**Kick-off: soil-sampling rover**

Our survey crews take surface samples by pressing clear packing tape onto the soil and lifting it with the grains attached. Between planted rows they tread on the very surface they want. We need a small radio-controlled, wheeled rover that carries a tape dispenser, a camera and a torch along the row. We build our own field equipment, and we need one rover a year.

**Use**
- The tape's free end is pegged down and the tape pays out as the rover drives away. It must not run on when the rover stops, and one hand must be able to tear it off. The adhesive must reach the soil clean.
- Rows are 300 mm apart. The rover turns round on a 1.8 m headland.
- It drives at 0.8 m/s or more on firm, level soil, for half an hour per charge.
- Stones 15 mm high pass underneath. With one wheel 15 mm higher than its neighbour, all four stay on the ground.
- Driving into a stone or post at full speed must not break it.
- The soil is dry or damp, with grit. We don't work in rain.

**Carried and connected**
- Tape: 48 mm wide, 76 mm core, roll 98 mm across.
- Camera: 86 × 52 × 20 mm, 140 g, 1/4-20 socket; its aim is set by hand.
- Torch: 91 mm long, 23 mm body, 29 mm head, 95 g.
- Our 27 MHz handsets send forward, back, left and right. The operator stands up to 15 m away.
- Our chargers take 6 V nickel-metal-hydride packs.

**Limits**
- It travels ready for use in a box 550 × 300 × 350 mm inside; only the aerial may be folded or shortened.
- Mass is at most 2.5 kg, tape, camera and torch included, as it is carried in one hand.
- All parts, made and bought, should cost under €3,000, without camera, torch and handset. Crews must be able to replace a broken part without waiting for tooling.

The designer's answer:

## What the row and the tape ask for

I design for 2.0 kg, or 20 N. Rolling resistance on soil is about 0.1 × 20 = 2 N, and the tape's pull comes on top. The hardest load is a knock at full speed. It can fall on the dispenser, a wheel or, in reverse, the camera or the torch.

## Layout

| Question | Chosen | Rejected, and why |
|---|---|---|
| Steering | Steered front wheels, driven rear axle | Skid steering: on a 265 wheelbase and 191 track, sideways scrub resists with µW × 132 mm, but the tyres can turn the rover with only µW × 95 mm |
| Uneven ground | Rear drive rocks 6° each way | Rigid rear axle: the front springs' 4 mm up and 2 mm down absorb 6 mm, not 15 |
| Rear axle | Differential | Solid axle: at full lock the outer wheel travels 1.41 times as far as the inner |
| Dispenser | On a handle at the nose | Amidships: it would cover the electronics hatch, and the tape would cross the hull |
| Camera | Bought bendable tripod with ball head | Made arm with its own ball joint: a one-off joint costs more than the whole bought tripod |

The tape leaves at the nose, so the rover backs away from the pegged end. Camera and torch sit at the stern and look that way. The dispenser's handle is also the carrying handle.

## Wheels that share one turning centre

The tyres are 94 mm across. A servo slides a tie bar 8.5 mm each way, and its pins run in slots in the knuckles. The knuckles' arms are splayed by 4.5 mm over 17, which turns the inner wheel 28.1° and the outer 22.6°. Both wheels' axes then meet the rear axle's line 567 mm from the middle.

I estimate that tyres and friction ask 0.1 N m at the crank. The servo gives 0.33 N m continuously, a third of its stall torque. An overload arm gives way at 0.45 N m, so at most 0.45 / (0.017 × cos 30°) = 31 N reaches the bar. Each 5 mm kingpin turns and slides in two plain bushes. At the lock stops, 1 mm of bar travel beyond the servo's lock, horns on the knuckles meet ribs on the deck and lead most of a wheel's knock past the tie bar.

## Thrust from a 6 V motor

A closed 380-size motor runs at 8,200 rpm unloaded. Three gear stages give 51/17 × 51/17 × 57/17 = 30.2 to 1. Two stages of 3 would give 0.0125 × 9 × 0.8 = 0.09 N m, or 1.9 N at the tyre, which is less than rolling resistance.

| At the drive axle | Torque | Thrust at 47 mm |
|---|---|---|
| Rolling | 0.09 N m | 2 N |
| Motor at 2 A, continuous | 0.0125 × 30.2 × 0.8 = 0.30 N m | 6.4 N |
| Motor stalled | 0.032 × 30.2 × 0.8 = 0.77 N m | 16 N |

The rear axle carries about half the weight, so tyres with a grip of 0.6 pass on some 6 N. The tape's pull T acts about 200 mm up and takes load off that axle: 0.6 × (10 − T × 200 / 265) = 2 + T leaves 2.8 N to unwind tape.

Each 6 mm half axle runs in two sintered bushes. A knock of about 95 N on a rear wheel, an estimate, bends the axle at its drive-pin hole with 95 × 9.5 / 9.0 mm³ = 100 MPa when the tyre is hit in the middle; annealed 303 yields at 190. A hit at the tyre's outer edge could ask 95 × 27.5 / 9.0 = 290, so before release the axles must be specified in cold-drawn bar that yields at 350.

The drive rocks on a 5 mm pin against two coil springs. Over the track, 6° is 191 × sin 6° = 20 mm.

## Clean tape that stops with the rover

The hub turns on a cantilevered spindle. A knob presses a spring against it with about 8 N, which gives roughly 0.015 N m of drag to brake the roll; screwed right in, it gives about twice that. The tape passes between a rubber roller and a leaf guide that touches the adhesive on three rails of 1.5 mm, 4.5 mm in all. It ends at a toothed blade, 50 mm wide, with a clear flap above it.

The roller leads the tyres, so it meets a post first. I estimate 295 N there. The frame is therefore 2.5 mm S355 steel with two welded gussets, and the deck under the handle is solid from flank to flank, apart from pockets for the steering and the handle's screws.

## Making one without tooling

At one a year, a mould for the hull alone would use up the budget. Printed nylon needs none, and a broken piece can simply be ordered again.

| Pieces | Material | Process, and what it asks |
|---|---|---|
| Tub, deck, cases, knuckles, rims, handle, hub, cutter head | PA12 | Powder printed; seats of bushes, pins and motor in tub, deck and cases reamed |
| Pinions | Brass | Turned and hobbed; room for the hob beside the teeth |
| Gear wheels, final gear | Acetal | Turned and hobbed |
| Differential cage | Acetal | Turned, milled, reamed |
| Axles, kingpins, roller shaft | Stainless 303 | Turned; axles cross-drilled |
| Spindle | Stainless 304 | Turned, riveted into the frame |
| Frame, gussets | S355, powder-coated | Laser-cut; frame folded once |
| Motor mount | Aluminium 5052 | Laser-cut and bent; its lid draws heat from the motor |
| Blade | Stainless 420 | Laser-cut, hardened, ground |
| Tape guide | Spring steel 301 | Laser-cut and bent |
| Springs | Stainless 304 | Coiled |

Tub and deck are printed apart and may shrink differently, by an estimated 0.7 mm over the 220 mm between their end screws. Only two deck posts have spigots: one in a round socket near the kingpins, one in a lengthwise slot at the stern. All six screws pass slots.

Motor, servo, battery, tyres, bevel gears, bushes, tripod and telescopic aerial are bought.

## Power and leads

Five AA cells of 2,000 mAh lie low behind a door in the floor. A slow 4 A fuse protects the supply, and a resettable fuse holds 2 A for the motor. The receiver board lifts out through the hatch. The motor's leads are twisted, gripped at the stern and looped for the rocking. Servo and aerial leads have loops too, so that board and cover can be lifted. When the signal is lost, the motor brakes and the steering centres.

## Assembly and service

1. Build the rear drive, set it on its springs in the tub and press in the pivot pin.
2. Lay in the tie bar, then the servo on its mount, then the knuckles and their springs.
3. Bolt the handle to the deck, lower the deck over the kingpins and screw it up from below.
4. Add tripod, torch clip, board, cover and wheels.
5. Build the dispenser on the handle; fit the stay springs, aerial, torch, camera and battery.

Tape, battery and board come out without opening the hull.

## Check against the brief

| Target | Verdict |
|---|---|
| Box 550 × 300 × 350 | Met as drawn: 470 long, about 494 with the camera turned to its worst; 256 wide at full lock; 295 high with the aerial in. Open with the stern bumper, which must end short of 550 |
| 300 mm rows | Met: 228 wide, 256 at full lock |
| 1.8 m headland | Met by geometry: 1.47 m; slip on loose soil to be tested |
| 2.5 kg | Met by estimate: 2.0 kg, which leaves 0.5 for bumper and roller motor; to be weighed |
| 0.8 m/s | To be tested: (6 − 2 × 0.8) / 6 × 8,200 / 30.2 = 199 rpm, or 0.98 m/s at 2 A, before the losses in fuses, transistors, chokes and leads; up to 0.8 V may be lost there |
| Half an hour, 6 V pack | Met by calculation: 2.0 Ah / 2.7 A = 44 min |
| 15 mm stones | Met: kingpin ends are 18.5 mm up; the nose drops to 17.4 with the front springs fully in |
| Four wheels down at 15 mm | Met: 20 mm |
| Tape, camera, torch | Fit. The tripod's joints hold 0.3 N m each; the camera asks at most 0.14 × 9.81 × 0.064 = 0.09 of the clamped leg's joint, before jolts. Above 0.3 / 0.09 = 3.3 g, its weight included, these could turn it: to be tested on rough soil, and if it slips, a second leg must be clamped |
| Tape pays out | To be tested: 2.8 N may not unwind a tight roll; then it is drawn off by hand, which misses the brief. In that case a small motor must turn the roller before release, and a test must show that the rubber pulls the tape without slipping |
| No overrun, clean adhesive, one-handed tear | To be tested |
| Full-speed knock | Missed at the stern: camera and torch stand about 90 and 30 mm beyond the tyres, unguarded, and meet a post first in reverse. Before release, a low bumper at the stern must reach past both, even with the camera turned to its worst, without hiding the row from them; the box leaves 550 − 494 = 56 mm for that. Its spring, and its mount on the hull or on the rocking rear drive, have still to be worked out: rolling freely, the rover nears the motor's unloaded 8,200 / 30.2 = 272 rpm, or 1.34 m/s, and brings up to 0.5 × 2.0 × 1.34² = 1.8 J, which even spring travel over 30 of those 56 mm would hold to 2 × 1.8 / 0.03 = 120 N. Bumper and the rest to be tested: estimates are 35 MPa in the deck, which breaks at 48, and 300 in the frame, which yields at 355. Both, and the rear axle's 290, have first to be worked out for 1.34 m/s; whichever then fails must be strengthened: the frame with thicker plate, the deck with thicker walls, the axle with stronger bar |
| 15 m radio range | To be tested; the board's circuit isn't in the model yet, and must be matched to the 27 MHz handsets' code |
| Damp, gritty soil | The gear case is closed but has no seals; to be tested, and if grit passes the axle bushes, seals must be added there |
| €3,000, no tooling | Not costed: quotes for the made parts and prices of the bought ones have still to be added up; served by printing, laser-cutting and the bought tripod, servo and tyres |

The model has no stern bumper, no motor for the roller and no circuit on the board yet.

One trade-off I accept: in the hand the rover hangs tail-down, as its weight lies about 110 mm behind the handle. Two risks stay open, with the remedies above: camera and torch ride on the rear drive, cushioned only by the tyres; and the frame's margin in a knock is thin.

design.py (build123d, millimetres) builds the pieces and their assembly, and ends with product, the parts list, where each made piece names the folder of its shop programs. Part 1 of 4:

FILE: design.py
"""Soil-sampling rover: a radio-controlled buggy that carries a tape gun, a torch and a camera.

The nose, with the tape gun, points to -x; the rover's left is -y. Hull and gear case are drawn where they
stand in the rover, the tape gun's plates in the gun's own axes, and round pieces about their z axis.
"""
from math import acos, asin, atan, atan2, cos, degrees, hypot, pi, radians, sin, sqrt, tan

from build123d import *


ADD, CUT, KEEP = Mode.ADD, Mode.SUBTRACT, Mode.INTERSECT
BASE = (Align.CENTER, Align.CENTER, Align.MIN)
PX, NX, PY, NY, PZ, NZ = (1, 0, 0), (-1, 0, 0), (0, 1, 0), (0, -1, 0), (0, 0, 1), (0, 0, -1)
SIDES = (-1, 1)  # left, right
PLAY = 0.2  # running play beside a printed face
LEAD = 0.4  # lead-in chamfer
FIT = 0.03  # a reamed hole in plastic is so much under a pressed pin, or over one that slips in
GLUE = 0.1  # a printed hole is so much over a pin or bush that is glued in
FOAM_T, FOAM_SQUEEZE = 3, 1  # self-adhesive pads
PILOT = {2.2: 1.8, 2.9: 2.3, 3.5: 2.8}  # pilot holes of the tapping screws
CLEAR = {2.2: 2.5, 2.5: 2.8, 2.9: 3.2, 3: 3.4, 4: 4.5, 5: 5.5}  # clearance holes
INSERT = {3: 4, 4: 5, 5: 6}  # holes of the stock heat-set inserts, a slim series made for a hole 1 over the thread
INSERT_L = 8

# Wheels
WHEELBASE, TRACK = 265, 191
FRONT, REAR = -WHEELBASE / 2, WHEELBASE / 2
TYRE_R, TYRE_W, TYRE_WALL, SHOULDER_R = 47, 36, 2.4, 7.5
TREAD_DEPTH, TREAD_PITCHES, TREAD_FOOT, TREAD_DRAFT = 1.4, 22, 41.5, 18
AXLE_Z = TYRE_R
RIM_R, RIM_FLANGE_R, RIM_W, RIM_WALL, RIM_HUB_R = 31, 33.5, 31, 2, 7.5
RIM_CONE_EDGE, RIM_LIP = 2, 2.8  # from the tyre's bead out to the cone's edge, which carries the outer flange, and to that flange's face
RIM_RELIEF = 1.2  # chamfer in a front rim's mouth: the tie bar's end passes it at full lock and bump
WHEEL_SEAT = 100.3  # from the rover's middle to the face under the wheel's washer
FRONT_HUB, REAR_HUB = 82, 83.7  # to the inner ends of the hubs
AXLE_D, AXLE_FIT, BUSH_D = 6, 0.03, 10
AXLE_END, DRIVE_PIN_Y, DRIVE_PIN_D, DRIVE_PIN_HOLE, DRIVE_PIN_L = 100, 86, 2, 1.98, 12
TUBE_END, TUBE_D = 81.3, 14  # axle tubes
WHEEL_THREAD, WHEEL_THREAD_L = 3, 9

# Hull
FLOOR, SEAM, DECK = 22, 40, 58
WALL, SKIN = 2.5, 2  # flanks; floor and deck
HULL_W, NOSE_W, STERN, BOW = 41, 28, 86, -175  # half widths, ends
HULL_PLAN = [(STERN, 34), (79, HULL_W), (-54, HULL_W), (-90, NOSE_W), (-166, NOSE_W), (BOW, 18)]
HULL_SCREWS = [(x, s * y) for x, y in ((70, 32.5), (-47, 30), (-150, 20)) for s in SIDES]
HULL_SCREW_Z, SPIGOT = 35.5, 1.5
HULL_POST_D, HULL_BOSS_D, HULL_WELL_D, HULL_HOLE_D, HULL_PILOT_TOP = 6.5, 9.5, 6.4, 3.6, 50.5
HULL_SLOT, HULL_FLOAT = 0.8, 0.7  # tub and deck shrink unequally: screw holes are so much longer than wide, and the stern floats so far each way
HULL_DATUM, HULL_GUIDE = HULL_SCREWS[-1], HULL_SCREWS[1]  # two posts have a spigot: in a round socket beside the kingpins, and in a slot at the stern
SEAM_LIP, SEAM_LIP_T = 2, 1.2  # the tub's lip stands inside the deck and keeps grit out
SCOOP_X, SCOOP_L, SCOOP_H, SCOOP_DEPTH = -28, 34, 14.5, 2.5  # hollow in each flank of the deck
COVER_X, COVER_W, COVER_H, COVER_WALL, HATCH_W = (-43, 37), 27, 7.5, 1.6, 24
COVER_RIBS, COVER_RIB_PITCH = 7, 10.5  # on each flank
COVER_LUG = (2.5, 12, 5.5)  # proud, wide, high: the fingers lift the cover by one at each end
PRY_X, PRY_H, PRY_DEPTH = (44, 54), 2.5, 0.8  # a notch under the seam in each flank, where the hull is prised open
BEAD_X, BEAD_H, BEAD_T = (-100, -38), 3, 0.8  # a rubbing strip under the seam, round each shoulder
RAIL_X, RAIL_Y, RAIL_H = (50, 60), (23.5, 27.5), 1.5  # a rail ahead of each body post, with a sunk panel between the two
DECK_POCKETS, POCKET_DEPTH = [((-68, -53), (16, 26)), ((41, 49), (28, 32))], 0.8  # on each side
CATCH_W, CATCH_T, BARB = 10, 1, 0.6  # the cover's two catches
POST_X, POST_Y, POST_TOP, HOOK_Z, HOOK_R = 72, 27, 84, 79, 1.8  # body posts, on which the stay hooks
TOWER_X, TOWER_W, TOWER_TOP = (-158, -136), 13, 80
AERIAL_AT, TAG_T = (2, 34), 0.3
AERIAL_D, AERIAL_TUBE, AERIAL_STROKE = (5.8, 4.8, 3.9, 3.1, 2.3, 1.5), 104, 89.5
AERIAL_STEP = 1  # what a section stands out when it is pushed in

# Battery bay and board
BAY_X, BAY_W, BAY_TOP = (-39, 54), 26.5, 41
PACK, PACK_X = (72.5, 52, 14.5), 17.4
PACK_END = PACK_X - PACK[0] / 2 - 0.35
DOOR_SCREWS = [(59.5, s * 32) for s in SIDES]
BOARD_X, BOARD_W, BOARD_Z, BOARD_T = (-39, 34.5), 23, 48, 1.6  # it lifts straight out through the hatch
BOARD_SCREWS = [(x, s * 19.5) for x in (-18, 31) for s in SIDES]
SWITCH_AT, SWITCH_PITCH, SWITCH_TRAVEL, SWITCH_H, SWITCH_LEVER = (30, 4), 4.7, 4, 8, 14  # the lever stands 6 above the cover
LAMP_AT, LAMP_PITCH, WIRE_AT, WIRE_HOLE = (-9, 0), 2.54, (-24, 6), 2.6
AERIAL_PIN_AT = (-24, -1)
PUSH_ON = dict(pin=1, hole=1.1, high=7, collar=2, seat=1, sleeve=2, long=8)  # 1 mm solder pin, and the aerial wire's socket, which passes the cover's hole
XT30 = dict(wide=10.2, high=5.2, long=11, grip=8, pitch=5, pin=1.6, hole=1.9, legs=11, ahead=10, leg=0.8, leg_hole=1)  # Amass XT30PW-M
XH = dict(wide=9.9, deep=5.8, high=7, mated=9.8, pitch=2.5, pin=0.64, hole=1)  # JST B3B-XH-A
SOCKETS = {"battery": ((-30, 12), -90, -1), "drive": ((4, -11), 0, 1)}  # place, way of its mouth, side of the board: the first hangs over the battery door, the second lies in the hatch
SERVO_SOCKET = (-29.5, 19)

# Front axle and steering
KINGPIN_Y, KINGPIN_D, KINGPIN_Z, FRONT_DROOP, FRONT_BUMP = 70, 5, (18.5, 75), 2, 4
KNUCKLE_D, KNUCKLE_Z, KNUCKLE_BOSS, KNUCKLE_ARM_Z = 14, (30.7, 53.5), 7, (42.5, 46.5)
GUIDE_BUSH = dict(d=7, long=4, flange=11, t=1)  # flanged plain bush 5 x 7 x 5
ARM_TOP, CUP_Z, CUP_TOP = 27, 68, 72  # the bush's seat on the lower arm and in the upper one, and the top of that
CLIP_D, CLIP_OUTER, CLIP_T, CLIP_GROOVE = 4, 9, 0.7, 0.8  # DIN 6799 4
STEER_ARM, TIE_W, TIE_Z, TIE_PIN_D = 17, 8, (SEAM - PLAY - 6, SEAM - PLAY), 3
TIE_X, ARM_SPLAY = FRONT + STEER_ARM, 4.5  # arms splayed to a sliding bar turn the inner wheel further: 28 degrees against 22.6
CRANK_R, CRANK_SWING, PEG_D, PEG_REACH = 17, 30, 4.8, 5.5
TIE_TRAVEL = CRANK_R * sin(radians(CRANK_SWING))
TIE_STOP = TIE_TRAVEL + 1  # the servo stops short of the lock stops
HORN_L, HORN_R, LOCK_RIB_R = 25, (6, 3), 3  # each knuckle's two horns, their root and tip, and the round end of the rib that they meet at full lock
SERVO = dict(long=40.4, wide=20, ears=54.5, ear=2.5, holes=(49.5, 10), hole=4.4, up=10, down=26.7, axis=10.1, collar=11.6, spline=5.9, teeth=25, top=15.4)  # standard servo
SERVO_AT, SAVER_D, SAVER_Z = (-73, SERVO["long"] / 2 - SERVO["axis"], 34.5), 15, (12.1, 21.1)
SERVO_SCREWS = [(a * SERVO["holes"][0] / 2, SERVO_AT[2] + b * SERVO["holes"][1] / 2) for a in SIDES for b in SIDES]
SERVO_POSTS, SERVO_POST_Z, SERVO_MOUNT_T = [(-60, s * 25.5) for s in SIDES], 34, 8
SERVO_POST_D, SERVO_FOOT_R, SERVO_SLOT = 7, 4.8, 0.6  # the mount's left foot is slotted by so much, toward the right one
PEG_X = SERVO_AT[0] - SAVER_Z[1] - PEG_REACH
FORK_L, FORK_CHEEK, FORK_ROOM = 6, 2.4, 1  # at the lock stops the tie bar's fork is still so far from tub and deck
FORK_W = (PEG_D + PLAY) / 2 + FORK_CHEEK  # half width
FORK_WAY = (SERVO_AT[1] - FORK_W - TIE_STOP - FORK_ROOM, NOSE_W - WALL)

# Gears: module, teeth, shift, face width, bore, hub diameter, hub length
BACKLASH = 0.05  # off each tooth
GEARS = {
    "drive_pinion": (0.5, 17, 0, 5.5, 2.28, 0, 0),
    "first_pinion": (0.5, 17, 0, 6, 3.03, 6.58, 5),
    "second_pinion": (0.6, 17, 0, 11, 3.03, 6.58, 5),
    "gear_wheel": (0.5, 51, 0, 5, 6.5, 0, 0),
    "final_gear": (0.6, 57, 0, 8, 6.03, 20, 1.5),
}
GEAR_LEAD = 0.3  # chamfer at each mouth of a bore
# The differential's bevel gears: teeth, shift, bore, back face from the apex
BEVELS, BEVEL_MODULE, BEVEL_FACE, BEVEL_BACKLASH = {"side": (16, -0.25, AXLE_D, 8.5), "planet": (10, 0.25, 3.05, 9)}, 1, 3.2, 0.08


def centres(a, b):
    return GEARS[a][0] * (GEARS[a][1] + GEARS[b][1]) / 2


def ratio(wheel, pinion):
    return GEARS[wheel][1] / GEARS[pinion][1]


def tip_radius(name):
    module, teeth, shift = GEARS[name][:3]
    return module * (teeth / 2 + 1 + shift)


def polar(at, length, angle):
    return at[0] + length * cos(radians(angle)), at[1] + length * sin(radians(angle))


def bearing(a, b):
    return degrees(atan2(b[1] - a[1], b[0] - a[0]))


def apex(a, from_a, b, from_b):
    """The point at those distances from a and b, to the left of the line from a to b."""
    span = hypot(b[0] - a[0], b[1] - a[1])
    return polar(a, from_a, bearing(a, b) + degrees(acos((from_a**2 + span**2 - from_b**2) / (2 * from_a * span))))


def lock(way):
    """How far a knuckle turns outward as the tie bar goes right out (1) or in (-1) on its side."""
    return degrees(atan((ARM_SPLAY + way * TIE_STOP) / STEER_ARM) - atan(ARM_SPLAY / STEER_ARM))


# Rear drive, as (x, z)
AXLE, MOTOR, MOTOR_LINE = (REAR, AXLE_Z), (106, 46), 60
FIRST = polar(MOTOR, centres("drive_pinion", "gear_wheel"), MOTOR_LINE)
SECOND = apex(FIRST, centres("first_pinion", "gear_wheel"), AXLE, centres("second_pinion", "final_gear"))
MOUNT_T, CASE_WALL, CASE_SPLIT, CASE_SIDE = 1.5, 2, 10, 38
MOTOR_FACE = CASE_SPLIT - CASE_WALL - MOUNT_T
FIRST_Y, SECOND_Y, FINAL_Y, LAYSHAFT_D, LAYSHAFT_L = 13, 18.7, 26.5, 3, 28
PILOT_COLLAR = 12.6  # it stands through the motor mount and takes the whole of the motor's boss
CAGE_R, CAGE_FLOOR, CAGE_HUB, CAGE_SCREW_R, CAGE_FLOAT, CROSS_PIN_D, CROSS_PIN_L, SIDE_PIN_L = 15, 3, 1.8, 12.6, 0.1, 3, 28, 10
SHIM_T, SIDE_SHIM_D, PLANET_SHIM_D = 0.3, 12, 6  # DIN 988, behind each bevel gear; one of 0.2 or 0.5 resets the mesh
CAGE_HALF, CAGE_FLAT = (BEVELS[name][3] + CAGE_FLOAT + SHIM_T for name in ("side", "planet"))  # from the differential's middle to the shims' seats
CAGE_CORNER_R, CAGE_EDGE_R, CAGE_BORE, CAGE_HUB_R, CAGE_PILOT_L = 2.6, 1, 6.1, 6, 7
DIFF_Y = FINAL_Y + GEARS["final_gear"][3] + GEARS["final_gear"][6] + CAGE_HALF
SIDE_PIN, AXLE_GAP = BEVELS["side"][3] - DRIVE_PIN_D / 2, 2  # from that middle to a half axle's pin, and to its end
BUSH_L, BUSH_FLANGE = 4, 2
INNER_SEATS = (FINAL_Y - PLAY - BUSH_FLANGE, DIFF_Y + CAGE_HALF + CAGE_FLOOR + CAGE_HUB + PLAY + BUSH_FLANGE)  # of the bushes on each side of the differential
MOUNT_SLOPE, MOUNT_SPAN, MOUNT_RISE, MOUNT_EDGE, MOUNT_R = 27, (-7, 28), 18, -30, 14
MOUNT_VENTS = [(13, y) for y in (-22, -14, -6)]
MOUNT_HOLE = (1, -13)
TROUGH_Z, TROUGH_HAUNCH = (27.5, 31), 8  # the floor under the motor ties the axle to the neck, and takes a knock on a rear wheel
DRAINS, DRAIN_D = [(x, -8) for x in (114, 124)], 4
PIVOT_Z, PIVOT_D, PIVOT_L, PIVOT_END, PIVOT_EYE, SWING = 44.5, 5, 45, 88, 5.1, 6  # the rear drive rocks sideways on a pin along the hull
TONGUE_X, TONGUE_W, TONGUE_Z, TONGUE_TOP, NECK_D, NECK_GAP = (57.5, 81.5), 12.5, (38, 44), 50, 18, 0.4
PEDESTAL_X, PEDESTAL_W, ROCK_STOP = (64.2, 76.8), 6.5, 14
PIVOT_POST_X = (47, 57)  # the pin's second seat, ahead of the tongue
KEEPER_L, KEEPER_W, KEEPER_GAP = 6, 4, 0.5  # a lug under the deck stands before the pin's end
GRIP_Y, GRIP_Z, LEAD_D = (-24.5, -28), 52, 1.8  # two notches in the stern grip the motor's leads
TWIST_FROM, TWIST_WAY, TWIST_R, TWIST_PITCH, TWIST_TURNS = (35, -12), -13, 1.1, 19, 2  # up to there they are a twisted pair
REAR_SPRINGS = [(sum(PEDESTAL_X) / 2, s * 21) for s in SIDES]
TAIL_X, TAIL_W, TAIL_Z = (155, 173), 18.5, (53, 77)
WING_SCREWS, WING_BOSS_H, WING_KEY, WING_GAP, WING_T = [(161, s * 15) for s in SIDES], 5, (166, 169), 8.1, 3.5
SADDLE = [(181, 82), (190, 90), (192.5, 97), (192.5, 103), (186, 103), (183, 90), (176, 82)]  # between the blades
COLLAR_R, COLLAR_SPAN, COLLAR_SCREWS, COLLAR_EAR = 10, (-2.6, 4.8), [(1.6, s * 12.3) for s in SIDES], 2.5  # split collar round the tripod's first link
WING_SIDE = [(146, TAIL_Z[1] + 3), (146, 85), (179, 93), (184, 109), (190, 109), (190, 90), (181, 82), (TAIL_X[1], TAIL_Z[1]), (152, TAIL_Z[1])]
TORCH_AT, TORCH_DIP, TORCH_R = (117, -54, 77.5), 6, 11.5
CLIP_PAD, CLIP_SCREWS, TORCH_PAD, TORCH_PAD_Z = 55, (REAR - 8, REAR + 8), 9, (31, 49)
CLIP_WELL_D, CLIP_WALL = 6, 1.5  # the room for a screw's head, and the wall ahead of the front one
JAWS, JAW_T, JAW_LIP, CRADLE_END = ((5, 17), (32, 50)), 2.2, 1, 58  # along the torch
TORCH_CONE, FLUTE_Z, FLUTE_R, FLUTE_DEPTH = ((TORCH_R, 50), (14, 64)), 32, 4, 0.7

# Motor: can, body, end cap, tabs, shaft, shaft length, boss, screws apart
MOTOR_380 = dict(d=27.7, body=37.8, cap=5.5, tabs=5, shaft=2.3, reach=12, boss=10, screws=16)
MOTOR_TAB = (9.2, 0.4, 2.8)  # from the axis, thick, wide
# Its suppressors lie on the end cap
DISC_CAP_D, DISC_CAP_T, DISC_CAP_PITCH, LEG_D = 5, 2.4, 2.5, 0.6
CHOKE_D, CHOKE_L, CHOKE_Y, CHOKE_TAIL = 5, 12, 7.8, (-8, 7)

# Tape gun: (x, z) in its own axes, from the rear end of the frame's foot
GUN_AT, GUN_RISE = (-80, 0, 156), 7
GUN = Location(GUN_AT, (0, GUN_RISE, 0))
FRAME_T, FRAME_Y, FRAME_BEND, FOOT_L, FOOT_EDGE = 2.5, 26, 2.5, 77, -16
GUSSET_X, GUSSET_T, GUSSET_LEG, GUSSET_SLOT = (-25, -54), 4, 9, 5  # leg and slot are measured from the fold's inner corner
SPINDLE, ROLLER, CROSS_POST, CARRIER, CARRIER_RISE = (-23, 77), (-106.5, 37.5), (-90, 73), (-108, 65.5), 14
FRAME_KNEE = FRAME_T + FRAME_BEND
FRAME_OUTLINE = [(0, FRAME_KNEE, 0), (0, 7, 0), (-16, 93, 10), (-122.5, 77, 6), (-122, 20.5, 16), (-98, 20, 3), (-FOOT_L, 8, 4), (-FOOT_L, FRAME_KNEE, 0)]
FRAME_WINDOW = [(-54, 59, 2), (-79, 55.5, 4), (-79.5, 38.5, 3), (-60.5, 23, 3), (-29, 23.5, 4), (-30, 39, 2), (-44, 46, 30)]
FOOT_BOLT, FOOT_PEG, FOOT_HOOK, HOOK_HOLE = -29, -47, -4.5, 4
GUIDE_RIVETS = [(-70, s * 9) for s in SIDES]
GUIDE_T, GUIDE_W, GUIDE_ROOT, GUIDE_RISE, GUIDE_LIP, GUIDE_BEND = 0.3, 15, (-65, -77), 36, 40, 1.5
GUIDE_RAIL, GUIDE_WINDOW = 1.5, (12, 5.5)  # only three rails touch the adhesive; the windows run so far before and behind the knee
TAPE_W, CORE_D, ROLL_D = 48, 76, 98  # standard packing tape
HUB_R, HUB_RIB, HUB_PAD, HUB_PAD_Z = 37.4, 17, 15, (-3, 22)  # it takes cores of 75 and 76; a foam pad in each lobe grips them
HUB_TURN, HUB_WELL, SPINDLE_D, SPINDLE_THREAD, COLLAR_Y, KNOB_Y = 8, -14, 8, 6, 24.5, -26.5
SPINDLE_END, SPINDLE_STUB, SPINDLE_HEAD = -39.5, 6, (10, 1.5)
ROLLER_D, ROLLER_CORE_D, ROLLER_SHAFT_D, ROLLER_SHAFT_L, HEAD_T = 35, 27, 6, 54, 3
BLADE_T, BLADE_W, BLADE_SPAN, BLADE_TEETH, TOOTH_DEPTH, BLADE_BEVEL = 0.6, 50, (-5, 15), 17, 1.6, 20
FLAP_AT, FLAP_RISE, FLAP_L, FLAP_T, CLAMP_L, CLAMP_T = (-103, 76), 60, 63, 1, 9, 1
HEAD_SCREWS, BLADE_SCREW_X = (-15, 15), 3  # across the blade and the flap; the blade's lie forward, where a driver passes the flap
HANDLE_X, HANDLE_SCREWS, HANDLE_WALL, HANDLE_SPIGOT = -111, (-9, 9), 2.5, 66
HANDLE_THREAD, HANDLE_INSERT_L, HANDLE_WEB = 5, 10, (14, 18)  # the web's width and height
HANDLE_ROWS = [(DECK, -132.5, -89.5, 15), (80, -132, -90.5, 15), (102, -131.5, -92.5, 14.5), (124, -131, -94, 14), (142, -130, -95, 13)]  # z, front, back, half width
BACKING, BACKING_R, BACKING_Z = (29, 11, 1.5), 5, 61
BOLSTER_END, BOLSTER_Z = -76, 46  # under the handle the deck is solid from flank to flank, back to there and down to there

# Stay: one long and two short springs, tied together with wire
KNOT, KNOT_R, KNOT_WIRE, KNOT_ENDS, KNOT_PITCH, KNOT_Y = (20.5, 106.5), 3.5, 1.2, 15, 2, -0.2
TAIL_RISE, TAIL_L, TAIL_WIRE, TAIL_EYE, TAIL_PITCH = 38, 63, 1.6, 3.4, 1.8
TIE_RING = (KNOT_WIRE, KNOT_ENDS, KNOT_R, 270, KNOT_PITCH, KNOT_ENDS)
TIE_TAIL = (TAIL_WIRE, 4, TAIL_EYE, 360, TAIL_PITCH, TAIL_L)

# Tripod and camera
TRIPOD = Location((205, 0, 110), (0, 35, 0))
LINK_PITCH, BALL_R, NECK_R, LIP, RING_D, RING_CORD = 12.5, 5.2, 2.4, 1.7, 13, 2
CUP_R, CUP_KNEE, CUP_END, NECK_COVE, FOOT_END, FOOT_ROUND = 7.4, (5, 5.4, 6), 6.6, 1, 8.5, 6.5
HIP, HIP_SPREAD, HIP_DROP = 15, 50, 1  # length and angle of the body's three studs, and where they meet
HEAD_Z, HEAD_BALL_R, HEAD_POST_D, HEAD_D, TRIM_T, HEAD_NOTCH, HEAD_RIM = 16, 5.75, 16, 17.5, 1.5, 5.6, (1.6, 2.8)
CAMERA_DIP, CAMERA_SEAT, CAMERA, CAMERA_TRIM = 45, 16, (20, 86, 52), 3
SCREEN_Y, SCREEN_Z, BEZEL, CAMERA_SEAM = (-20, 38), (6, 47), (1.5, 0.6), (-4.2, 0.4, 0.3)  # bezel: wide, proud; the back shell's seam: place, wide, deep
CAMERA_THREAD, CAMERA_PITCH = 6.35, 1.27  # 1/4-20 UNC tripod socket
STUD_NECK_R, STUD_THREAD = 2.4, (9.5, 20.5)
LEGS = [  # the way of each link: its angle from +x toward +z, and out of that plane toward +y
    [(196, 0), (206, -4), (202, -12), (192, -14), (192, -6), (200, 0), (205, 0), (206, 0), (204, 0), (200, 0)],
    [(290, -45), (288, -36), (279, -25), (257, -8), (231, -5), (212, 13), (193, 34), (169, 49), (153, 30), (180, 12)],
    [(292, 38), (288, 49), (264, 47), (238, 29), (221, 4), (210, -21), (201, -46), (192, -62), (180, -52), (180, -34)],
]

# Springs: wire, outer diameter, active coils, free length
SPRINGS = {
    "front_spring": (0.6, 7, 5, 17.2),  # as fitted it carries its 3.7 N share of the standing rover
    "rear_spring": (0.8, 8, 6, 18),
    "brake_spring": (1, 10, 4, 13.5),
    "long_stay_spring": (0.5, 5.5, 46, 79.5),
    "short_stay_spring": (0.4, 4.6, 30, 46),
}
STAY_TOP = (GUN * Pos(FOOT_HOOK + 0.2, 0, FRAME_T - 0.3)).position
STAY_HOOKS = [Vector(polar(KNOT, KNOT_R, -turn)[0], KNOT_PITCH * (turn / 360) + KNOT_Y, polar(KNOT, KNOT_R, -turn)[1]) for turn in (206, 18, 38)]  # on the ring
STAY_FEET = [Vector(POST_X, s * POST_Y, HOOK_Z) for s in SIDES]
FITTED = {
    "front_spring": round(CUP_Z - GUIDE_BUSH["t"] - KNUCKLE_Z[1] - CLIP_T, 1),
    "rear_spring": TONGUE_Z[0] - FLOOR - SKIN,
    "brake_spring": HUB_WELL - 1.6 - KNOB_Y,
    "long_stay_spring": round((STAY_HOOKS[0] - STAY_TOP).length + KNOT_WIRE, 1),
    "short_stay_spring": round((STAY_HOOKS[1] - STAY_FEET[0]).length + KNOT_WIRE + HOOK_R, 1),
}


# Features and sketches


def block(x, y, z, mode=ADD):
    """A box between three pairs of coordinates."""
    with Locations((sum(x) / 2, sum(y) / 2, sum(z) / 2)):
        Box(abs(x[1] - x[0]), abs(y[1] - y[0]), abs(z[1] - z[0]), mode=mode)


def rod(at, way, d, length, mode=ADD):
    with Locations(Plane(at, z_dir=way)):
        Cylinder(d / 2, length, align=BASE, mode=mode)


def bore(at, way, d, depth, lead=LEAD):
    """A hole with a lead-in at its mouth."""
    with BuildPart() as hole:
        turned([(0, 0), (d / 2 + lead, 0), (d / 2, lead), (d / 2, depth), (0, depth)])
    with Locations(Plane(at, z_dir=way)):
        add(hole.part, mode=CUT)


def slotted_bore(at, way, along, d, stretch, depth, lead=LEAD):
    """A slot with a lead-in at its mouth."""
    with BuildPart() as hole:
        extrude(oblong((0, 0), d + 2 * lead, stretch), lead, taper=45)
        extrude(oblong((0, 0), d, stretch), depth)
    with Locations(Plane(at, x_dir=along, z_dir=way)):
        add(hole.part, mode=CUT)


def drill_point(at, way, d):
    """The cone that a 118 degree drill leaves."""
    with Locations(Plane(at, z_dir=way)):
        Cone(d / 2, 0, 0.3 * d, align=BASE, mode=CUT)


def about(middle, half):
    return middle - half, middle + half


def outline(points):
    """A polygon; a third number rounds that corner."""
    with BuildSketch() as sketch:
        with BuildLine():
            Polyline([p[:2] for p in points], close=True)
        make_face()
        for x, y, radius in (p for p in points if len(p) > 2 and p[2]):
            fillet(sketch.vertices().sort_by_distance((x, y, 0))[0], radius)
    return sketch.sketch


def rounded(x, y, radius):
    """A rectangle between two pairs of coordinates, with round corners."""
    return outline([(x[0], y[0], radius), (x[1], y[0], radius), (x[1], y[1], radius), (x[0], y[1], radius)])


def oblong(at, d, stretch, angle=0):
    """A circle drawn out into a slot, along x or at an angle to it."""
    with BuildSketch() as sketch:
        with Locations(at):
            SlotCenterToCenter(stretch, d, rotation=angle)
    return sketch.sketch


def belt(circles, grow=0):
    """The outline drawn round circles (centre, radius), given anticlockwise."""
    corners = []
    for (a, ra), (b, rb) in zip(circles, circles[1:] + circles[:1]):
        normal = bearing(a, b) - degrees(acos((ra - rb) / hypot(b[0] - a[0], b[1] - a[1])))
        corners.append((polar(a, ra + grow, normal), polar(b, rb + grow, normal), normal))
    with BuildSketch() as sketch:
        with BuildLine():
            for (start, end, normal), (after, _, turned_to), (centre, radius) in zip(corners, corners[1:] + corners[:1], circles[1:] + circles[:1]):
                Line(start, end)
                ThreePointArc(end, polar(centre, radius + grow, normal + (turned_to - normal) % 360 / 2), after)
        make_face()
    return sketch.sketch


def upright(sketch, z, mode=ADD):
    """Extrudes a plan between two heights."""
    extrude(Pos(0, 0, z[0]) * sketch, z[1] - z[0], dir=PZ, mode=mode)


def across(sketch, y, mode=ADD):
    """Extrudes a side view, drawn as (x, z), between two values of y."""
    extrude(Plane.XZ.offset(-y[0]) * sketch, y[1] - y[0], dir=PY, mode=mode)


def turned(points, mode=ADD):
    """Revolves a half section, drawn as (r, z), about z."""
    revolve(Plane.XZ * outline(points), Axis.Z, mode=mode)


def along_y(at, y, angle=0, way=PY):
    """The place of a round piece whose axis lies across the rover, turned by an angle from +x toward +z."""
    return Plane((at[0], y, at[1]), x_dir=(cos(radians(angle)), 0, sin(radians(angle))), z_dir=way).location


def facing(at, way):
    return Plane(at, z_dir=way).location


# Hull


def hull_plan(inset=0):
    with BuildSketch() as plan:
        add(outline([(x, y, 5) for x, y in HULL_PLAN] + [(x, -y, 5) for x, y in HULL_PLAN[::-1]]))
        if inset:
            offset(amount=-inset)
    return plan.sketch


def door_plan(grow=0):
    with BuildSketch() as plan:
        with Locations((sum(BAY_X) / 2, 0)):
            RectangleRounded(BAY_X[1] - BAY_X[0] + 4 + 2 * grow, 2 * (BAY_W + 2 + grow), 2)
        for x, y in DOOR_SCREWS:
            add(belt([((x, y), 4), ((BAY_X[1] - 4, y * 0.7), 5)], grow))
    return plan.sketch


def stern_tab(grow, mode):
    """The tub's stern rises to the middle of the rear drive's neck, and of the motor's leads."""
    x = (STERN - WALL - grow, STERN + grow)
    block(x, (GRIP_Y[1] - 3.5 - grow, NECK_D / 2 + 3 + grow), (SEAM - 1, PIVOT_Z), mode)
    block(x, (GRIP_Y[1] - 3.5 - grow, GRIP_Y[0] + 4 + grow), (PIVOT_Z, GRIP_Z), mode)


def stern_holes():
    rod((STERN - 5, 0, PIVOT_Z), PX, NECK_D + 2 * NECK_GAP, 6, CUT)
    for y in GRIP_Y:
        rod((STERN - WALL / 2 - 3, y + 3, GRIP_Z), (1, -1, 0), LEAD_D, 8.5, CUT)


def bulkhead(z):
    """It ties the left arm to the right one."""
    block(about(FRONT, 2.5), about(0, NOSE_W - WALL + 0.5), z)


def both_sides(part):
    """Adds a feature of the right side, and its mirror image on the left."""
    add([part, part.mirror(Plane.XZ)])


def lower_arm():
    root, z = NOSE_W - WALL, (FLOOR, ARM_TOP)
    with BuildPart() as arm:
        upright(outline([(FRONT - 14, root), (FRONT + 10, root), (FRONT + 6, KINGPIN_Y), (FRONT - 6, KINGPIN_Y)]), z)
        extrude(Plane.YZ.offset(FRONT) * outline([(root, ARM_TOP), (KINGPIN_Y - 10, ARM_TOP), (root, SEAM - 3)]), 1.5, both=True)
        rod((FRONT, KINGPIN_Y, FLOOR), PZ, KNUCKLE_D - 1.5, ARM_TOP - FLOOR)
        bore((FRONT, KINGPIN_Y, ARM_TOP), NZ, GUIDE_BUSH["d"], 6)
    return arm.part


def battery_bay():
    """The bay's walls, the seat of its door, and the board's posts."""
    inner = FLOOR + SKIN
    with BuildPart() as bay:
        block((BAY_X[0] - 4, BAY_X[1] + 3), about(0, BAY_W + 4), (inner, inner + 2.5))
        block((PACK_END - 2, BAY_X[1] + 2), about(0, BAY_W + 2), (inner, BAY_TOP))
        for x, y in DOOR_SCREWS:
            upright(belt([((x, y), 5), ((BAY_X[1] - 4, y * 0.7), 6)]), (inner, inner + 2.5))
        with Locations(DOOR_SCREWS):
            rod((0, 0, inner), PZ, 8, INSERT_L + 3)
            bore((0, 0, inner), PZ, INSERT[3], INSERT_L + 1.5, 0.3)
        with Locations(BOARD_SCREWS):
            rod((0, 0, BAY_TOP), PZ, 5, BOARD_Z - BAY_TOP)
            bore((0, 0, BOARD_Z), NZ, PILOT[2.2], 7, 0.3)
        block((PACK_END, BAY_X[1]), about(0, BAY_W), (inner, BAY_TOP - SKIN), CUT)
        block((PACK_END - 2, 0), about(0, 15), (inner, BAY_TOP), CUT)  # for the leads, and for fingers at the plug
        block((BAY_X[0] - 7, BAY_X[0]), about(0, 9), (inner, inner + 3), CUT)  # for the door's tongue
    return bay.part


def pedestal():
    """It holds the pivot pin, together with a post on the battery bay; the rear drive's tongue rocks down onto its shoulders."""
    inner, shoulder = FLOOR + SKIN, PIVOT_Z - (PIVOT_Z - TONGUE_Z[0]) / cos(radians(SWING)) - ROCK_STOP * tan(radians(SWING))
    half = [(ROCK_STOP, inner), (ROCK_STOP, shoulder), (PEDESTAL_W, shoulder), (PEDESTAL_W, TONGUE_TOP + 1, 4)]
    with BuildPart() as post:
        extrude(Plane.YZ.offset(PEDESTAL_X[0]) * outline(half + [(-y, *rest) for y, *rest in half[::-1]]), PEDESTAL_X[1] - PEDESTAL_X[0], dir=PX)
        block((BAY_X[1] + 1, STERN - 1), about(0, 2), (inner, PIVOT_Z - NECK_D / 2 - 1))
        front = [(BAY_W, BAY_TOP), (PEDESTAL_W, TONGUE_TOP, 4)]
        extrude(Plane.YZ.offset(PIVOT_POST_X[0]) * outline(front + [(-y, *rest) for y, *rest in front[::-1]]), PIVOT_POST_X[1] - PIVOT_POST_X[0], dir=PX)
        for x in (PIVOT_POST_X, PEDESTAL_X):
            bore((x[0], 0, PIVOT_Z), PX, PIVOT_D - FIT, x[1] - x[0])
    return post.part


def make_tub():
    inner = FLOOR + SKIN
    with BuildPart() as tub:
        upright(hull_plan(), (FLOOR, SEAM))
        fillet(tub.edges().group_by(Axis.Z)[0], 2.4)
        chamfer(tub.edges().group_by(Axis.Z)[-1], 0.5)
        upright(hull_plan(-BEAD_T) & rounded(BEAD_X, about(0, 2 * HULL_W), 0), (SEAM - 0.5 - BEAD_H, SEAM - 0.5))
        for s in SIDES:
            block(PRY_X, (s * (HULL_W - PRY_DEPTH), s * HULL_W), (SEAM - PRY_H, SEAM), CUT)
        upright(hull_plan(WALL + PLAY), (SEAM, SEAM + SEAM_LIP))
        chamfer(tub.edges().group_by(Axis.Z)[-1], LEAD)
        upright(hull_plan(WALL + PLAY + SEAM_LIP_T), (inner, SEAM + SEAM_LIP), CUT)
        upright(hull_plan(WALL), (inner, SEAM - SEAM_LIP), CUT)
        block(about(TIE_X, TIE_W / 2 + PLAY), about(0, NOSE_W + 1), (TIE_Z[0] - PLAY, SEAM + SEAM_LIP), CUT)  # for the tie bar
        block((TIE_X, PEG_X + FORK_L / 2 + FORK_ROOM), FORK_WAY, about(SEAM, SEAM_LIP), CUT)  # for its fork
        bulkhead((inner, SEAM))
        stern_tab(0, ADD)
        stern_holes()
        add(pedestal())
        with Locations(REAR_SPRINGS):
            rod((0, 0, inner), PZ, 5.6, 7)
        with Locations(SERVO_POSTS):
            rod((0, 0, inner), PZ, SERVO_POST_D, SERVO_POST_Z - inner)
            bore((0, 0, SERVO_POST_Z), NZ, PILOT[2.9], 8.5)
        for at in HULL_SCREWS:
            upright(oblong(at, HULL_BOSS_D, HULL_SLOT), (inner, SEAM))
            slotted_bore((*at, FLOOR), PZ, PX, HULL_WELL_D, HULL_SLOT, HULL_SCREW_Z - FLOOR)
            upright(oblong(at, HULL_HOLE_D, HULL_SLOT), (FLOOR, SEAM), CUT)
        bore((*HULL_DATUM, SEAM), NZ, HULL_POST_D + PLAY, SPIGOT, 0.3)
        slotted_bore((*HULL_GUIDE, SEAM), NZ, PX, HULL_POST_D + PLAY, 2 * HULL_FLOAT - PLAY, SPIGOT, 0.3)
        add(battery_bay())
        block((BAY_X[0], PACK_END - 2), about(0, BAY_W), (FLOOR, BAY_TOP), CUT)
        upright(door_plan(PLAY), (FLOOR, inner), CUT)
        both_sides(lower_arm())
    return tub.part


def scoop(side, grow=0):
    """The spindle that hollows a flank of the deck."""
    radius = (SCOOP_H**2 + SCOOP_DEPTH**2) / (2 * SCOOP_DEPTH)
    with BuildPart() as spindle:
        with BuildSketch():
            Ellipse(SCOOP_L * radius / SCOOP_H + grow, radius + grow)
            Rectangle(8 * SCOOP_L, 2 * radius, align=(Align.CENTER, Align.MIN), mode=KEEP)
        revolve(axis=Axis.X)
    return Location((SCOOP_X, side * (HULL_W + radius - SCOOP_DEPTH), DECK - 3), (90, 0, 0)) * spindle.part


def oval(front, back, half):
    with BuildSketch() as sketch:
        with Locations(((front + back) / 2, 0)):
            Ellipse((back - front) / 2, half)
    return sketch.sketch


def upper_arm():
    root, elbow, low = NOSE_W - WALL, KINGPIN_Y - 12, KNUCKLE_Z[1] + FRONT_BUMP
    rib_end, rib_z = KINGPIN_Y - HORN_L, (KNUCKLE_ARM_Z[0] - FRONT_DROOP, DECK - SKIN)
    with BuildPart() as arm:  # it ends in the spring's cup, whose rim is the bump stop
        loft([Plane.XZ.offset(-root) * rounded((FRONT - 14, FRONT + 8), (DECK - 11, DECK), 0), Plane.XZ.offset(-elbow) * rounded(about(FRONT, 5.5), (low, low + 8), 0)])
        block(about(FRONT, 5.5), (elbow, KINGPIN_Y), (low, low + 8))
        block(about(FRONT, LOCK_RIB_R), (root, rib_end), rib_z)  # the knuckle's lock stop
        rod((FRONT, rib_end, rib_z[0]), PZ, 2 * LOCK_RIB_R, rib_z[1] - rib_z[0])
        rod((FRONT, KINGPIN_Y, low), PZ, KNUCKLE_D + 0.5, CUP_TOP - low)
        bore((FRONT, KINGPIN_Y, low), PZ, GUIDE_BUSH["flange"] + 2 * PLAY, CUP_Z - low)
        bore((FRONT, KINGPIN_Y, CUP_Z), PZ, GUIDE_BUSH["d"], CUP_TOP - CUP_Z)
    return arm.part


def body_post():
    with BuildPart() as post:
        turned([(0, DECK), (3.1, DECK), (3.1, DECK + 7), (2.5, HOOK_Z - 5), (HOOK_R, HOOK_Z - 2.5), (HOOK_R, HOOK_Z + 1.5), (2.6, HOOK_Z + 2.5), (2.2, POST_TOP, 1.5), (0, POST_TOP)])
        upright(rounded((-12, 5), about(2, 5.5), 2), (DECK, DECK + 7))
        rod((-8, 2, DECK), PZ, 7, 10)
        for z in (DECK + 11, DECK + 15):
            rod((0, 0, z), PZ, 7.5, 1.2)  # collars
    return post.part.moved(Pos(POST_X, POST_Y))


def front_tower():
    inner = DECK - SKIN
    with BuildPart() as tower:
        across(outline([(BOW + 1, inner), (BOW + 1, 62, 2), (TOWER_X[0] - 7, 68, 2), (TOWER_X[0], 70), (TOWER_X[0], TOWER_TOP, 1), (TOWER_X[1], TOWER_TOP, 1), (TOWER_X[1], inner)]), about(0, TOWER_W))
        for x in (TOWER_X[0] + 2.5, TOWER_X[1] - 2.5):
            rod((x, -TOWER_W - 2, TOWER_TOP), PY, 5.5, 2 * TOWER_W + 4)
    return tower.part


def bolster():
    """It takes a knock on the tape gun from the spigot to the flanks and the bulkhead. Fork and saver arm swing in its pocket."""
    inner = DECK - SKIN
    pocket = outline([(TIE_X + 1, BOLSTER_Z), (PEG_X - FORK_L, inner), (SERVO_AT[0] - SAVER_Z[1] + 5 + FORK_ROOM, inner, 1.5), (SERVO_AT[0] - SAVER_Z[1] + 5 + FORK_ROOM, BOLSTER_Z)])
    with BuildPart() as part:
        upright(hull_plan(WALL / 2) & rounded((FRONT, BOLSTER_END), about(0, HULL_W), 0), (BOLSTER_Z, inner))
        across(pocket, FORK_WAY, CUT)
    return part.part


def pivot_keeper():
    face, low = PIVOT_END - PIVOT_L - KEEPER_GAP, PIVOT_Z - PIVOT_D / 2
    across(outline([(face, DECK - SKIN), (face, low + LEAD), (face - LEAD, low), (face - KEEPER_L / 2, low), (face - KEEPER_L, DECK - SKIN)]), about(0, KEEPER_W))


def make_deck():
    inner, gap, (_, front, back, half) = DECK - SKIN, HANDLE_WALL + 0.5, HANDLE_ROWS[0]
    with BuildPart() as deck:
        upright(hull_plan(), (SEAM, DECK))
        fillet(deck.edges().group_by(Axis.Z)[-1], 2.4)
        chamfer(deck.edges().group_by(Axis.Z)[0], 0.5)
        upright(hull_plan(WALL), (SEAM, inner), CUT)
        upright(Pos(HULL_FLOAT, 0) * hull_plan(WALL), (SEAM, SEAM + SEAM_LIP + 0.3), CUT)  # the tub's lip floats in a rebate in the stern
        with Locations([(0, s * (HULL_W - 3)) for s in SIDES]):
            block((-54, SCOOP_X + SCOOP_L), about(0, 2), (SEAM + SEAM_LIP + 0.3, inner))  # the wall behind the scoop
        add([scoop(s) for s in SIDES], mode=CUT)
        with BuildPart() as spigot:  # for the handle
            upright(oval(front + gap, back - gap, half - gap), (DECK, HANDLE_SPIGOT))
            chamfer(spigot.edges().group_by(Axis.Z)[-1], 0.8)
        with BuildPart():  # the hatch's coaming and the aerial's boss
            block((COVER_X[0] + 1.8, COVER_X[1] - 1.8), about(0, COVER_W - COVER_WALL - PLAY), (DECK, DECK + 1))
            rod((*AERIAL_AT, DECK - 11), PZ, 8.5, 10)
        bulkhead((SEAM + SEAM_LIP + 0.3, inner))
        add(bolster())
        pivot_keeper()
        for s in SIDES:
            across(outline([(RAIL_X[0], DECK), (RAIL_X[0], DECK + RAIL_H, 1), (RAIL_X[1] + 2, DECK + RAIL_H), (RAIL_X[1] + 2, DECK)]), sorted(s * y for y in RAIL_Y))
        add(front_tower())
        with BuildPart(mode=CUT):  # pockets, screw holes, and the hatch, through which the board is unplugged and lifted out
            block((COVER_X[0] + 3, COVER_X[1] - 1.8), about(0, HATCH_W), (inner, DECK + 1))
            block((TOWER_X[0] + 2, TOWER_X[1] - 2), about(0, TOWER_W - 2), (inner, TOWER_TOP - 3))
            upright(rounded(about(HANDLE_X, BACKING[0] / 2 + 0.3), about(0, BACKING[1] / 2 + 0.3), BACKING_R), (BOLSTER_Z, BACKING_Z))
            with Locations([(HANDLE_X + x, 0) for x in HANDLE_SCREWS]):
                rod((0, 0, inner), PZ, CLEAR[HANDLE_THREAD], HANDLE_SPIGOT - inner)
            for s in SIDES:
                for x, (near, far) in DECK_POCKETS:
                    block(x, (s * near, s * far), (DECK - POCKET_DEPTH, DECK))
            block(RAIL_X, about(0, RAIL_Y[0] - 1), (DECK - POCKET_DEPTH / 2, DECK))
        bore((*AERIAL_AT, DECK), NZ, INSERT[3], INSERT_L + 1.5, 0.3)
        for at in HULL_SCREWS:
            end = SEAM - SPIGOT if at in (HULL_DATUM, HULL_GUIDE) else SEAM
            rod((*at, end), PZ, HULL_POST_D, inner - end)
            bore((*at, end), PZ, PILOT[2.9], HULL_PILOT_TOP - end)
        both_sides(upper_arm())
        both_sides(body_post())
        stern_tab(PLAY, CUT)
        stern_holes()
    return deck.part


def make_cover():
    top, middle, length = DECK + COVER_H, sum(COVER_X) / 2, COVER_X[1] - COVER_X[0]
    with BuildPart() as cover:
        with BuildSketch(Plane.XY.offset(DECK)):
            with Locations((middle, 0)):
                RectangleRounded(length, 2 * COVER_W, 1.5)
        extrude(amount=COVER_H)
        fillet(cover.edges().group_by(Axis.Z)[-1], 0.8)
        block(about(middle, length / 2 + 1), about(0, COVER_W + 1), (DECK, DECK + 2.5))  # rim
        block(about(middle, length / 2 + COVER_LUG[0]), about(0, COVER_LUG[1] / 2), (DECK + 2.5, DECK + COVER_LUG[2]))
        with GridLocations(COVER_RIB_PITCH, 0, COVER_RIBS, 1):
            block(about(middle, 0.6), about(0, COVER_W + 0.7), (DECK + 2.5, top - 2))
        block(about(middle, length / 2 - COVER_WALL), about(0, COVER_W - COVER_WALL), (DECK, top - 1.2), CUT)
        face, edge = HATCH_W - PLAY, DECK - SKIN
        catch = outline([(face - CATCH_T, top - 1), (face, top - 1), (face, edge + PLAY), (HATCH_W + BARB, edge - BARB), (face - 0.2, edge - 2.4), (face - CATCH_T, edge - 2.4)])
        for angle in (0, 180):
            extrude(Location((middle, 0, 0), (0, 0, angle)) * (Plane.YZ * catch), CATCH_W / 2, both=True)
        block(about(SWITCH_AT[0], 2), about(SWITCH_AT[1], 2.5 + SWITCH_TRAVEL / 2), (DECK, top), CUT)
        rod((*LAMP_AT, DECK), PZ, 3.4, COVER_H, CUT)
        bore((*WIRE_AT, top), NZ, WIRE_HOLE, COVER_H, 0.3)
    return cover.part


def make_door():
    inner = FLOOR + SKIN
    with BuildPart() as door:
        upright(door_plan(), (FLOOR, inner))
        block((BAY_X[0] - 4.5, BAY_X[0] + 4), about(0, 8), (inner + 0.1, inner + 1.7))  # tongue
        block((BAY_X[0] - 1, BAY_X[0] + 4), about(0, 8), (inner, inner + 0.1))
        for x in range(-24, 40, 8):
            block(about(x, 1), about(0, 16), (FLOOR, FLOOR + 0.5), CUT)  # grip
        for x, y in DOOR_SCREWS:
            rod((x, y, FLOOR), PZ, CLEAR[3], SKIN, CUT)
    return door.part


def backing_plan():
    with BuildSketch() as plan:
        RectangleRounded(*BACKING[:2], BACKING_R)
        with Locations([(x, 0) for x in HANDLE_SCREWS]):
            Circle(CLEAR[HANDLE_THREAD] / 2, mode=CUT)
    return plan.sketch


def make_backing_plate():
    with BuildPart() as plate:
        upright(backing_plan(), (0, BACKING[2]))
    return plate.part


# Wheels


def tread_blocks(side, radius):
    """The two blocks of one pitch on one side, at that radius: (round the tyre, across it)."""
    edge, spread = TYRE_W / 2 + 2, (TYRE_R - radius) * tan(radians(TREAD_DRAFT))
    centre = [(-4.4, 0.8), (3, 0.8), (5.2, 7), (-2.2, 7)]
    shoulder = [(-2.6, 8.6), (4.8, 8.6), (3.4, edge), (-4, edge)]
    return [Plane.YZ.offset(radius) * outline([(u + way * spread, v * side) for (u, v), way in zip(corners, (-1, 1, 1, -1))]) for corners in (centre, shoulder)]


def make_tyre():
    bead, side, crown = RIM_W / 2, TYRE_W / 2, TYRE_R - TREAD_DEPTH
    outer = [(RIM_R, bead), (RIM_FLANGE_R + PLAY, bead), (RIM_FLANGE_R + 0.8, side, 1.5), (crown, side, SHOULDER_R)]
    inner = [(RIM_R, bead - 2.8), (35, bead - 2.8, 1), (36.8, side - TYRE_WALL, 1), (crown - TYRE_WALL, side - TYRE_WALL, SHOULDER_R - TYRE_WALL)]
    other = lambda points: [(p[0], -p[1], *p[2:]) for p in points]
    with BuildPart() as envelope:
        half = [(crown - 1, side - 6), (TREAD_FOOT, side - 2), (TREAD_FOOT, side + 0.3), (TYRE_R, side + 0.3, 5.4)]
        turned(half + other(half)[::-1])
    blocks = []
    for k in SIDES:
        with BuildPart() as row:
            for foot, top in zip(tread_blocks(k, TREAD_FOOT - 1), tread_blocks(k, TYRE_R + 1)):
                loft([foot, top], ruled=True)
            add(envelope.part, mode=KEEP)
        blocks += [Rot(0, 0, (n + k / 4) * 360 / TREAD_PITCHES) * solid for n in range(TREAD_PITCHES) for solid in row.solids()]
    with BuildPart() as tyre:
        turned(outer + other(outer)[::-1] + other(inner) + inner[::-1])
        add(blocks)
    return tyre.part

def rim(hub_end):
    """Barrel, hollow cone and hub; z = 0 is the tyre's middle."""
    bead, seat, hub, inside = RIM_W / 2, WHEEL_SEAT - TRACK / 2, hub_end - TRACK / 2, RIM_R - RIM_WALL
    edge, lip = bead + RIM_CONE_EDGE, bead + RIM_LIP
    turned([(0, seat), (5.3, seat), (5.3, seat + 2.2), (RIM_R + 0.5, edge), (RIM_R + 0.7, lip), (RIM_FLANGE_R, lip, 0.7), (RIM_FLANGE_R, bead), (RIM_R, bead),
            (RIM_R, bead - 3), (RIM_R + 1, bead - 3), (RIM_R + 1, bead - 4), (RIM_R, bead - 5), (RIM_R, 5 - bead), (RIM_R + 1, 4 - bead), (RIM_R + 1, 3 - bead), (RIM_R, 3 - bead),
            (RIM_R, -bead), (RIM_FLANGE_R, -bead), (RIM_FLANGE_R, -bead - 1.5, 0.7), (inside, -bead - 1.5), (inside, edge - 3), (RIM_HUB_R, seat + 0.8), (RIM_HUB_R, hub), (0, hub)])
    for angle in range(30, 360, 60):  # spokes behind the cone
        rib = outline([(RIM_HUB_R - 1, -6), (inside + 1, -2), (inside + 1, edge - 1.8), (RIM_HUB_R - 1, seat + 1.5)])
        extrude(Rot(0, 0, angle) * (Plane.XZ * rib), 0.8, both=True)
    return hub


def make_front_rim():
    with BuildPart() as wheel:
        hub = rim(FRONT_HUB)
        chamfer(wheel.faces().sort_by(Axis.Z)[0].inner_wires()[0].edges(), RIM_RELIEF)
        bore((0, 0, hub), PZ, BUSH_D + GLUE, 16)
        rod((0, 0, hub), PZ, AXLE_D + 0.4, RIM_W, CUT)
    return wheel.part


def make_rear_rim():
    with BuildPart() as wheel:
        hub = rim(REAR_HUB)
        bore((0, 0, hub), PZ, AXLE_D + PLAY, RIM_W)
        block(about(0, DRIVE_PIN_L / 2 + 0.3), about(0, (DRIVE_PIN_D + PLAY) / 2), (hub, DRIVE_PIN_Y + DRIVE_PIN_D / 2 - TRACK / 2), CUT)
    return wheel.part


def tapped_end(at, way, d, length):
    """A blind tapped hole, and the tap drill's hole beyond it."""
    rod(at, way, d, length, CUT)
    rod(at, way, tap_drill(d), length + 3, CUT)


def tap_drill(d):
    return {3: 2.5, 4: 3.3}[d]


HALF_AXLES = {s: AXLE_END - s * DIFF_Y for s in SIDES}  # from the differential's middle to each wheel's end


def axle_pins(side):
    return SIDE_PIN, HALF_AXLES[side] - AXLE_END + DRIVE_PIN_Y


def half_axle(side):
    """z = 0 is the differential's middle."""
    radius = (AXLE_D - AXLE_FIT) / 2
    with BuildPart() as axle:
        rod((0, 0, AXLE_GAP), PZ, 2 * radius, HALF_AXLES[side] - AXLE_GAP)
        chamfer(axle.edges().filter_by(GeomType.CIRCLE), 0.3)
        tapped_end((0, 0, HALF_AXLES[side]), NZ, WHEEL_THREAD, WHEEL_THREAD_L)
        for z in axle_pins(side):
            bore((radius, 0, z), NX, DRIVE_PIN_HOLE, AXLE_D, GEAR_LEAD)
    return axle.part


def make_rear_axle():
    return half_axle(-1)


def make_short_axle():
    return half_axle(1)


# Front axle and steering

STUB_END, STUB_COLLAR = WHEEL_SEAT + PLAY - KINGPIN_Y, FRONT_HUB - PLAY - KINGPIN_Y
STUB_ROOT, STUB_ROOT_R, STUB_R = -5, 4.5, (AXLE_D - AXLE_FIT) / 2
STUB_PROFILE = [(STUB_ROOT_R - LEAD, STUB_ROOT), (STUB_ROOT_R, STUB_ROOT + LEAD), (STUB_ROOT_R, STUB_COLLAR), (STUB_R, STUB_COLLAR), (STUB_R, STUB_END - 0.3), (STUB_R - 0.3, STUB_END)]
KINGPIN_R, KINGPIN_GROOVES = KINGPIN_D / 2 - 0.03, (KNUCKLE_Z[0] - CLIP_GROOVE, KNUCKLE_Z[1])


def shaft(profile):
    turned([(0, profile[0][1]), *profile, (0, profile[-1][1])])


def make_stub_axle():
    with BuildPart() as stub:  # the kingpin passes through its root
        shaft(STUB_PROFILE)
        tapped_end((0, 0, STUB_END), NZ, WHEEL_THREAD, WHEEL_THREAD_L)
        rod((-AXLE_D, 0, 0), PX, KINGPIN_D, 2 * AXLE_D, CUT)
    return stub.part


def make_kingpin():
    """Two clips fix it in the knuckle, and it turns and slides in a bush in each arm, 45 apart."""
    with BuildPart() as pin:
        rod((0, 0, KINGPIN_Z[0]), PZ, 2 * KINGPIN_R, KINGPIN_Z[1] - KINGPIN_Z[0])
        chamfer(pin.edges().filter_by(GeomType.CIRCLE), 2 * LEAD)
        for z in KINGPIN_GROOVES:
            add(make_ring(CLIP_D, 2 * KINGPIN_D, CLIP_GROOVE, z), mode=CUT)
    return pin.part


def make_knuckle():
    """The right one."""
    splay, slot = degrees(atan(ARM_SPLAY / STEER_ARM)), (STEER_ARM - PLAY, hypot(STEER_ARM, ARM_SPLAY + TIE_STOP) + PLAY)
    ends = [polar((0, 0), length, splay) for length in slot]
    beside_rib = degrees(asin((HORN_R[0] + LOCK_RIB_R) / HORN_L) - asin((HORN_R[0] - HORN_R[1]) / HORN_L))
    with BuildPart() as knuckle:
        rod((0, 0, KNUCKLE_Z[0]), PZ, KNUCKLE_D - 3, KNUCKLE_Z[1] - KNUCKLE_Z[0])
        across(rounded(about(0, KNUCKLE_D / 2), about(AXLE_Z, KNUCKLE_Z[1] - AXLE_Z), 2), about(0, KNUCKLE_BOSS))
        upright(belt([((0, 0), 6), (ends[1], 3.8)]), KNUCKLE_ARM_Z)
        for way in SIDES:  # the horns lead a knock on the wheel into the deck, past tie pin and tie bar
            upright(belt([((0, 0), HORN_R[0]), (polar((0, 0), HORN_L, -90 - lock(way) - way * beside_rib), HORN_R[1])]), KNUCKLE_ARM_Z)
        extrude(Rot(0, 0, splay) * (Plane.XZ * outline([(5, KNUCKLE_ARM_Z[1]), (14, KNUCKLE_ARM_Z[1]), (5, KNUCKLE_Z[1] - 1.5)])), 1.2, both=True)
        upright(belt([(end, (TIE_PIN_D + PLAY) / 2) for end in ends]), KNUCKLE_ARM_Z, CUT)
        bore((0, KNUCKLE_BOSS, AXLE_Z), NY, 2 * STUB_ROOT_R + GLUE, KNUCKLE_BOSS - STUB_ROOT)
        bore((0, 0, KNUCKLE_Z[1]), NZ, KINGPIN_D + GLUE, KNUCKLE_Z[1] - KNUCKLE_Z[0])
    return knuckle.part


def make_left_knuckle():
    with BuildPart() as knuckle:
        mirror(make_knuckle(), Plane.XZ)
    return knuckle.part


def make_tie_bar():
    """The servo's ball runs in the fork on its back."""
    end, fork, middle, top = KINGPIN_Y + ARM_SPLAY, about(PEG_X - TIE_X, FORK_L / 2), SERVO_AT[1], SERVO_AT[2] + CRANK_R + 2.5
    gap = (PEG_D + PLAY) / 2
    with BuildPart() as bar:
        upright(belt([((0, -end), 3.3), ((0, end), 3.3)]), TIE_Z)
        block(about(0, TIE_W / 2), about(0, NOSE_W + TIE_STOP), TIE_Z)
        across(outline([(0, TIE_Z[0]), (TIE_W / 2, TIE_Z[0]), (fork[1], top - 12), (fork[1], top), (fork[0] - 2, top), (0, TIE_Z[1])]), about(middle, FORK_W))
        slot = [(gap, top - 9.5), (gap, top - 1), (gap + 1, top)]
        extrude(Plane.YZ.offset(fork[0]) * outline([(middle + s * y, z) for s in SIDES for y, z in slot[::s]]), fork[1] - fork[0], dir=PX, mode=CUT)
        for s in SIDES:
            block((-TIE_W / 2, TIE_W / 2 + 2.5), (s * (NOSE_W + TIE_STOP), s * (NOSE_W + TIE_STOP + 4)), TIE_Z)  # lock stop
            bore((0, s * end, TIE_Z[1]), NZ, TIE_PIN_D + GLUE, TIE_Z[1] - TIE_Z[0] - 1, 0.3)
    return bar.part


def make_servo_mount():
    """A yoke behind the servo's ears; its feet stand on two posts of the tub, the right one in a round socket and the left one in a slot."""
    x, low, top = (SERVO_AT[0], SERVO_AT[0] + SERVO_MOUNT_T), FLOOR + SKIN + 0.5, SERVO_AT[2] + SERVO["wide"] / 2 + 0.25
    window, foot, (left, right) = SERVO["long"] / 2 + 0.25, (SERVO_POST_Z - 4, SERVO_POST_Z + 3), SERVO_POSTS
    with BuildPart() as mount:
        block(x, about(0, SERVO["holes"][0] / 2 + 4.2), (low, top + 3))
        for px, py in SERVO_POSTS:
            upright(belt([((px, py), SERVO_FOOT_R), ((x[1] - 2, py), 3.4)]), foot)
        bore((*right, foot[0]), PZ, SERVO_POST_D + PLAY, SERVO_POST_Z - foot[0])
        rod((*right, foot[0]), PZ, CLEAR[2.9], foot[1] - foot[0], CUT)
        upright(oblong(left, 2 * SERVO_FOOT_R, SERVO_SLOT, 90), foot)
        slotted_bore((*left, foot[0]), PZ, PY, SERVO_POST_D + PLAY, SERVO_SLOT, SERVO_POST_Z - foot[0])
        upright(oblong(left, CLEAR[2.9], SERVO_SLOT, 90), foot, CUT)
        block(x, about(0, window), (low, top), CUT)
        for y, z in SERVO_SCREWS:
            bore((x[0], y, z), PX, PILOT[3.5], SERVO_MOUNT_T)
    return mount.part


# Gears


def tooth_flanks(module, teeth, shift, backlash):
    """The root, and three points up the involute, of each flank of a 20 degree tooth on +x."""
    pressure, pitch = radians(20), module * teeth / 2
    base, tip = pitch * cos(pressure), pitch + module * (1 + shift)
    root, involute = tip - 2.25 * module, lambda a: tan(a) - a
    thick = module * (pi / 2 + 2 * shift * tan(pressure)) - backlash
    half = lambda r: degrees(thick / (2 * pitch) + involute(pressure) - involute(acos(min(base / r, 1))))
    low = max(base, root)
    return [[polar((0, 0), r, side * half(r)) for r in (root, low, (low + tip) / 2, tip)] for side in SIDES]


def tooth_edges(flanks):
    with BuildLine() as tooth:
        for root, *arc in flanks:
            ThreePointArc(arc)
            if root != arc[0]:
                Line(root, arc[0])
        Line(flanks[0][-1], flanks[1][-1])
    return tooth.edges()


def gear_outline(name):
    module, teeth, shift = GEARS[name][:3]
    flanks = tooth_flanks(module, teeth, shift, BACKLASH)
    gap = Edge.make_line(flanks[1][0], Vector(flanks[0][0]).rotate(Axis.Z, 360 / teeth))
    return Face(Wire([edge.rotate(Axis.Z, k * 360 / teeth) for k in range(teeth) for edge in (*tooth_edges(flanks), gap)]))
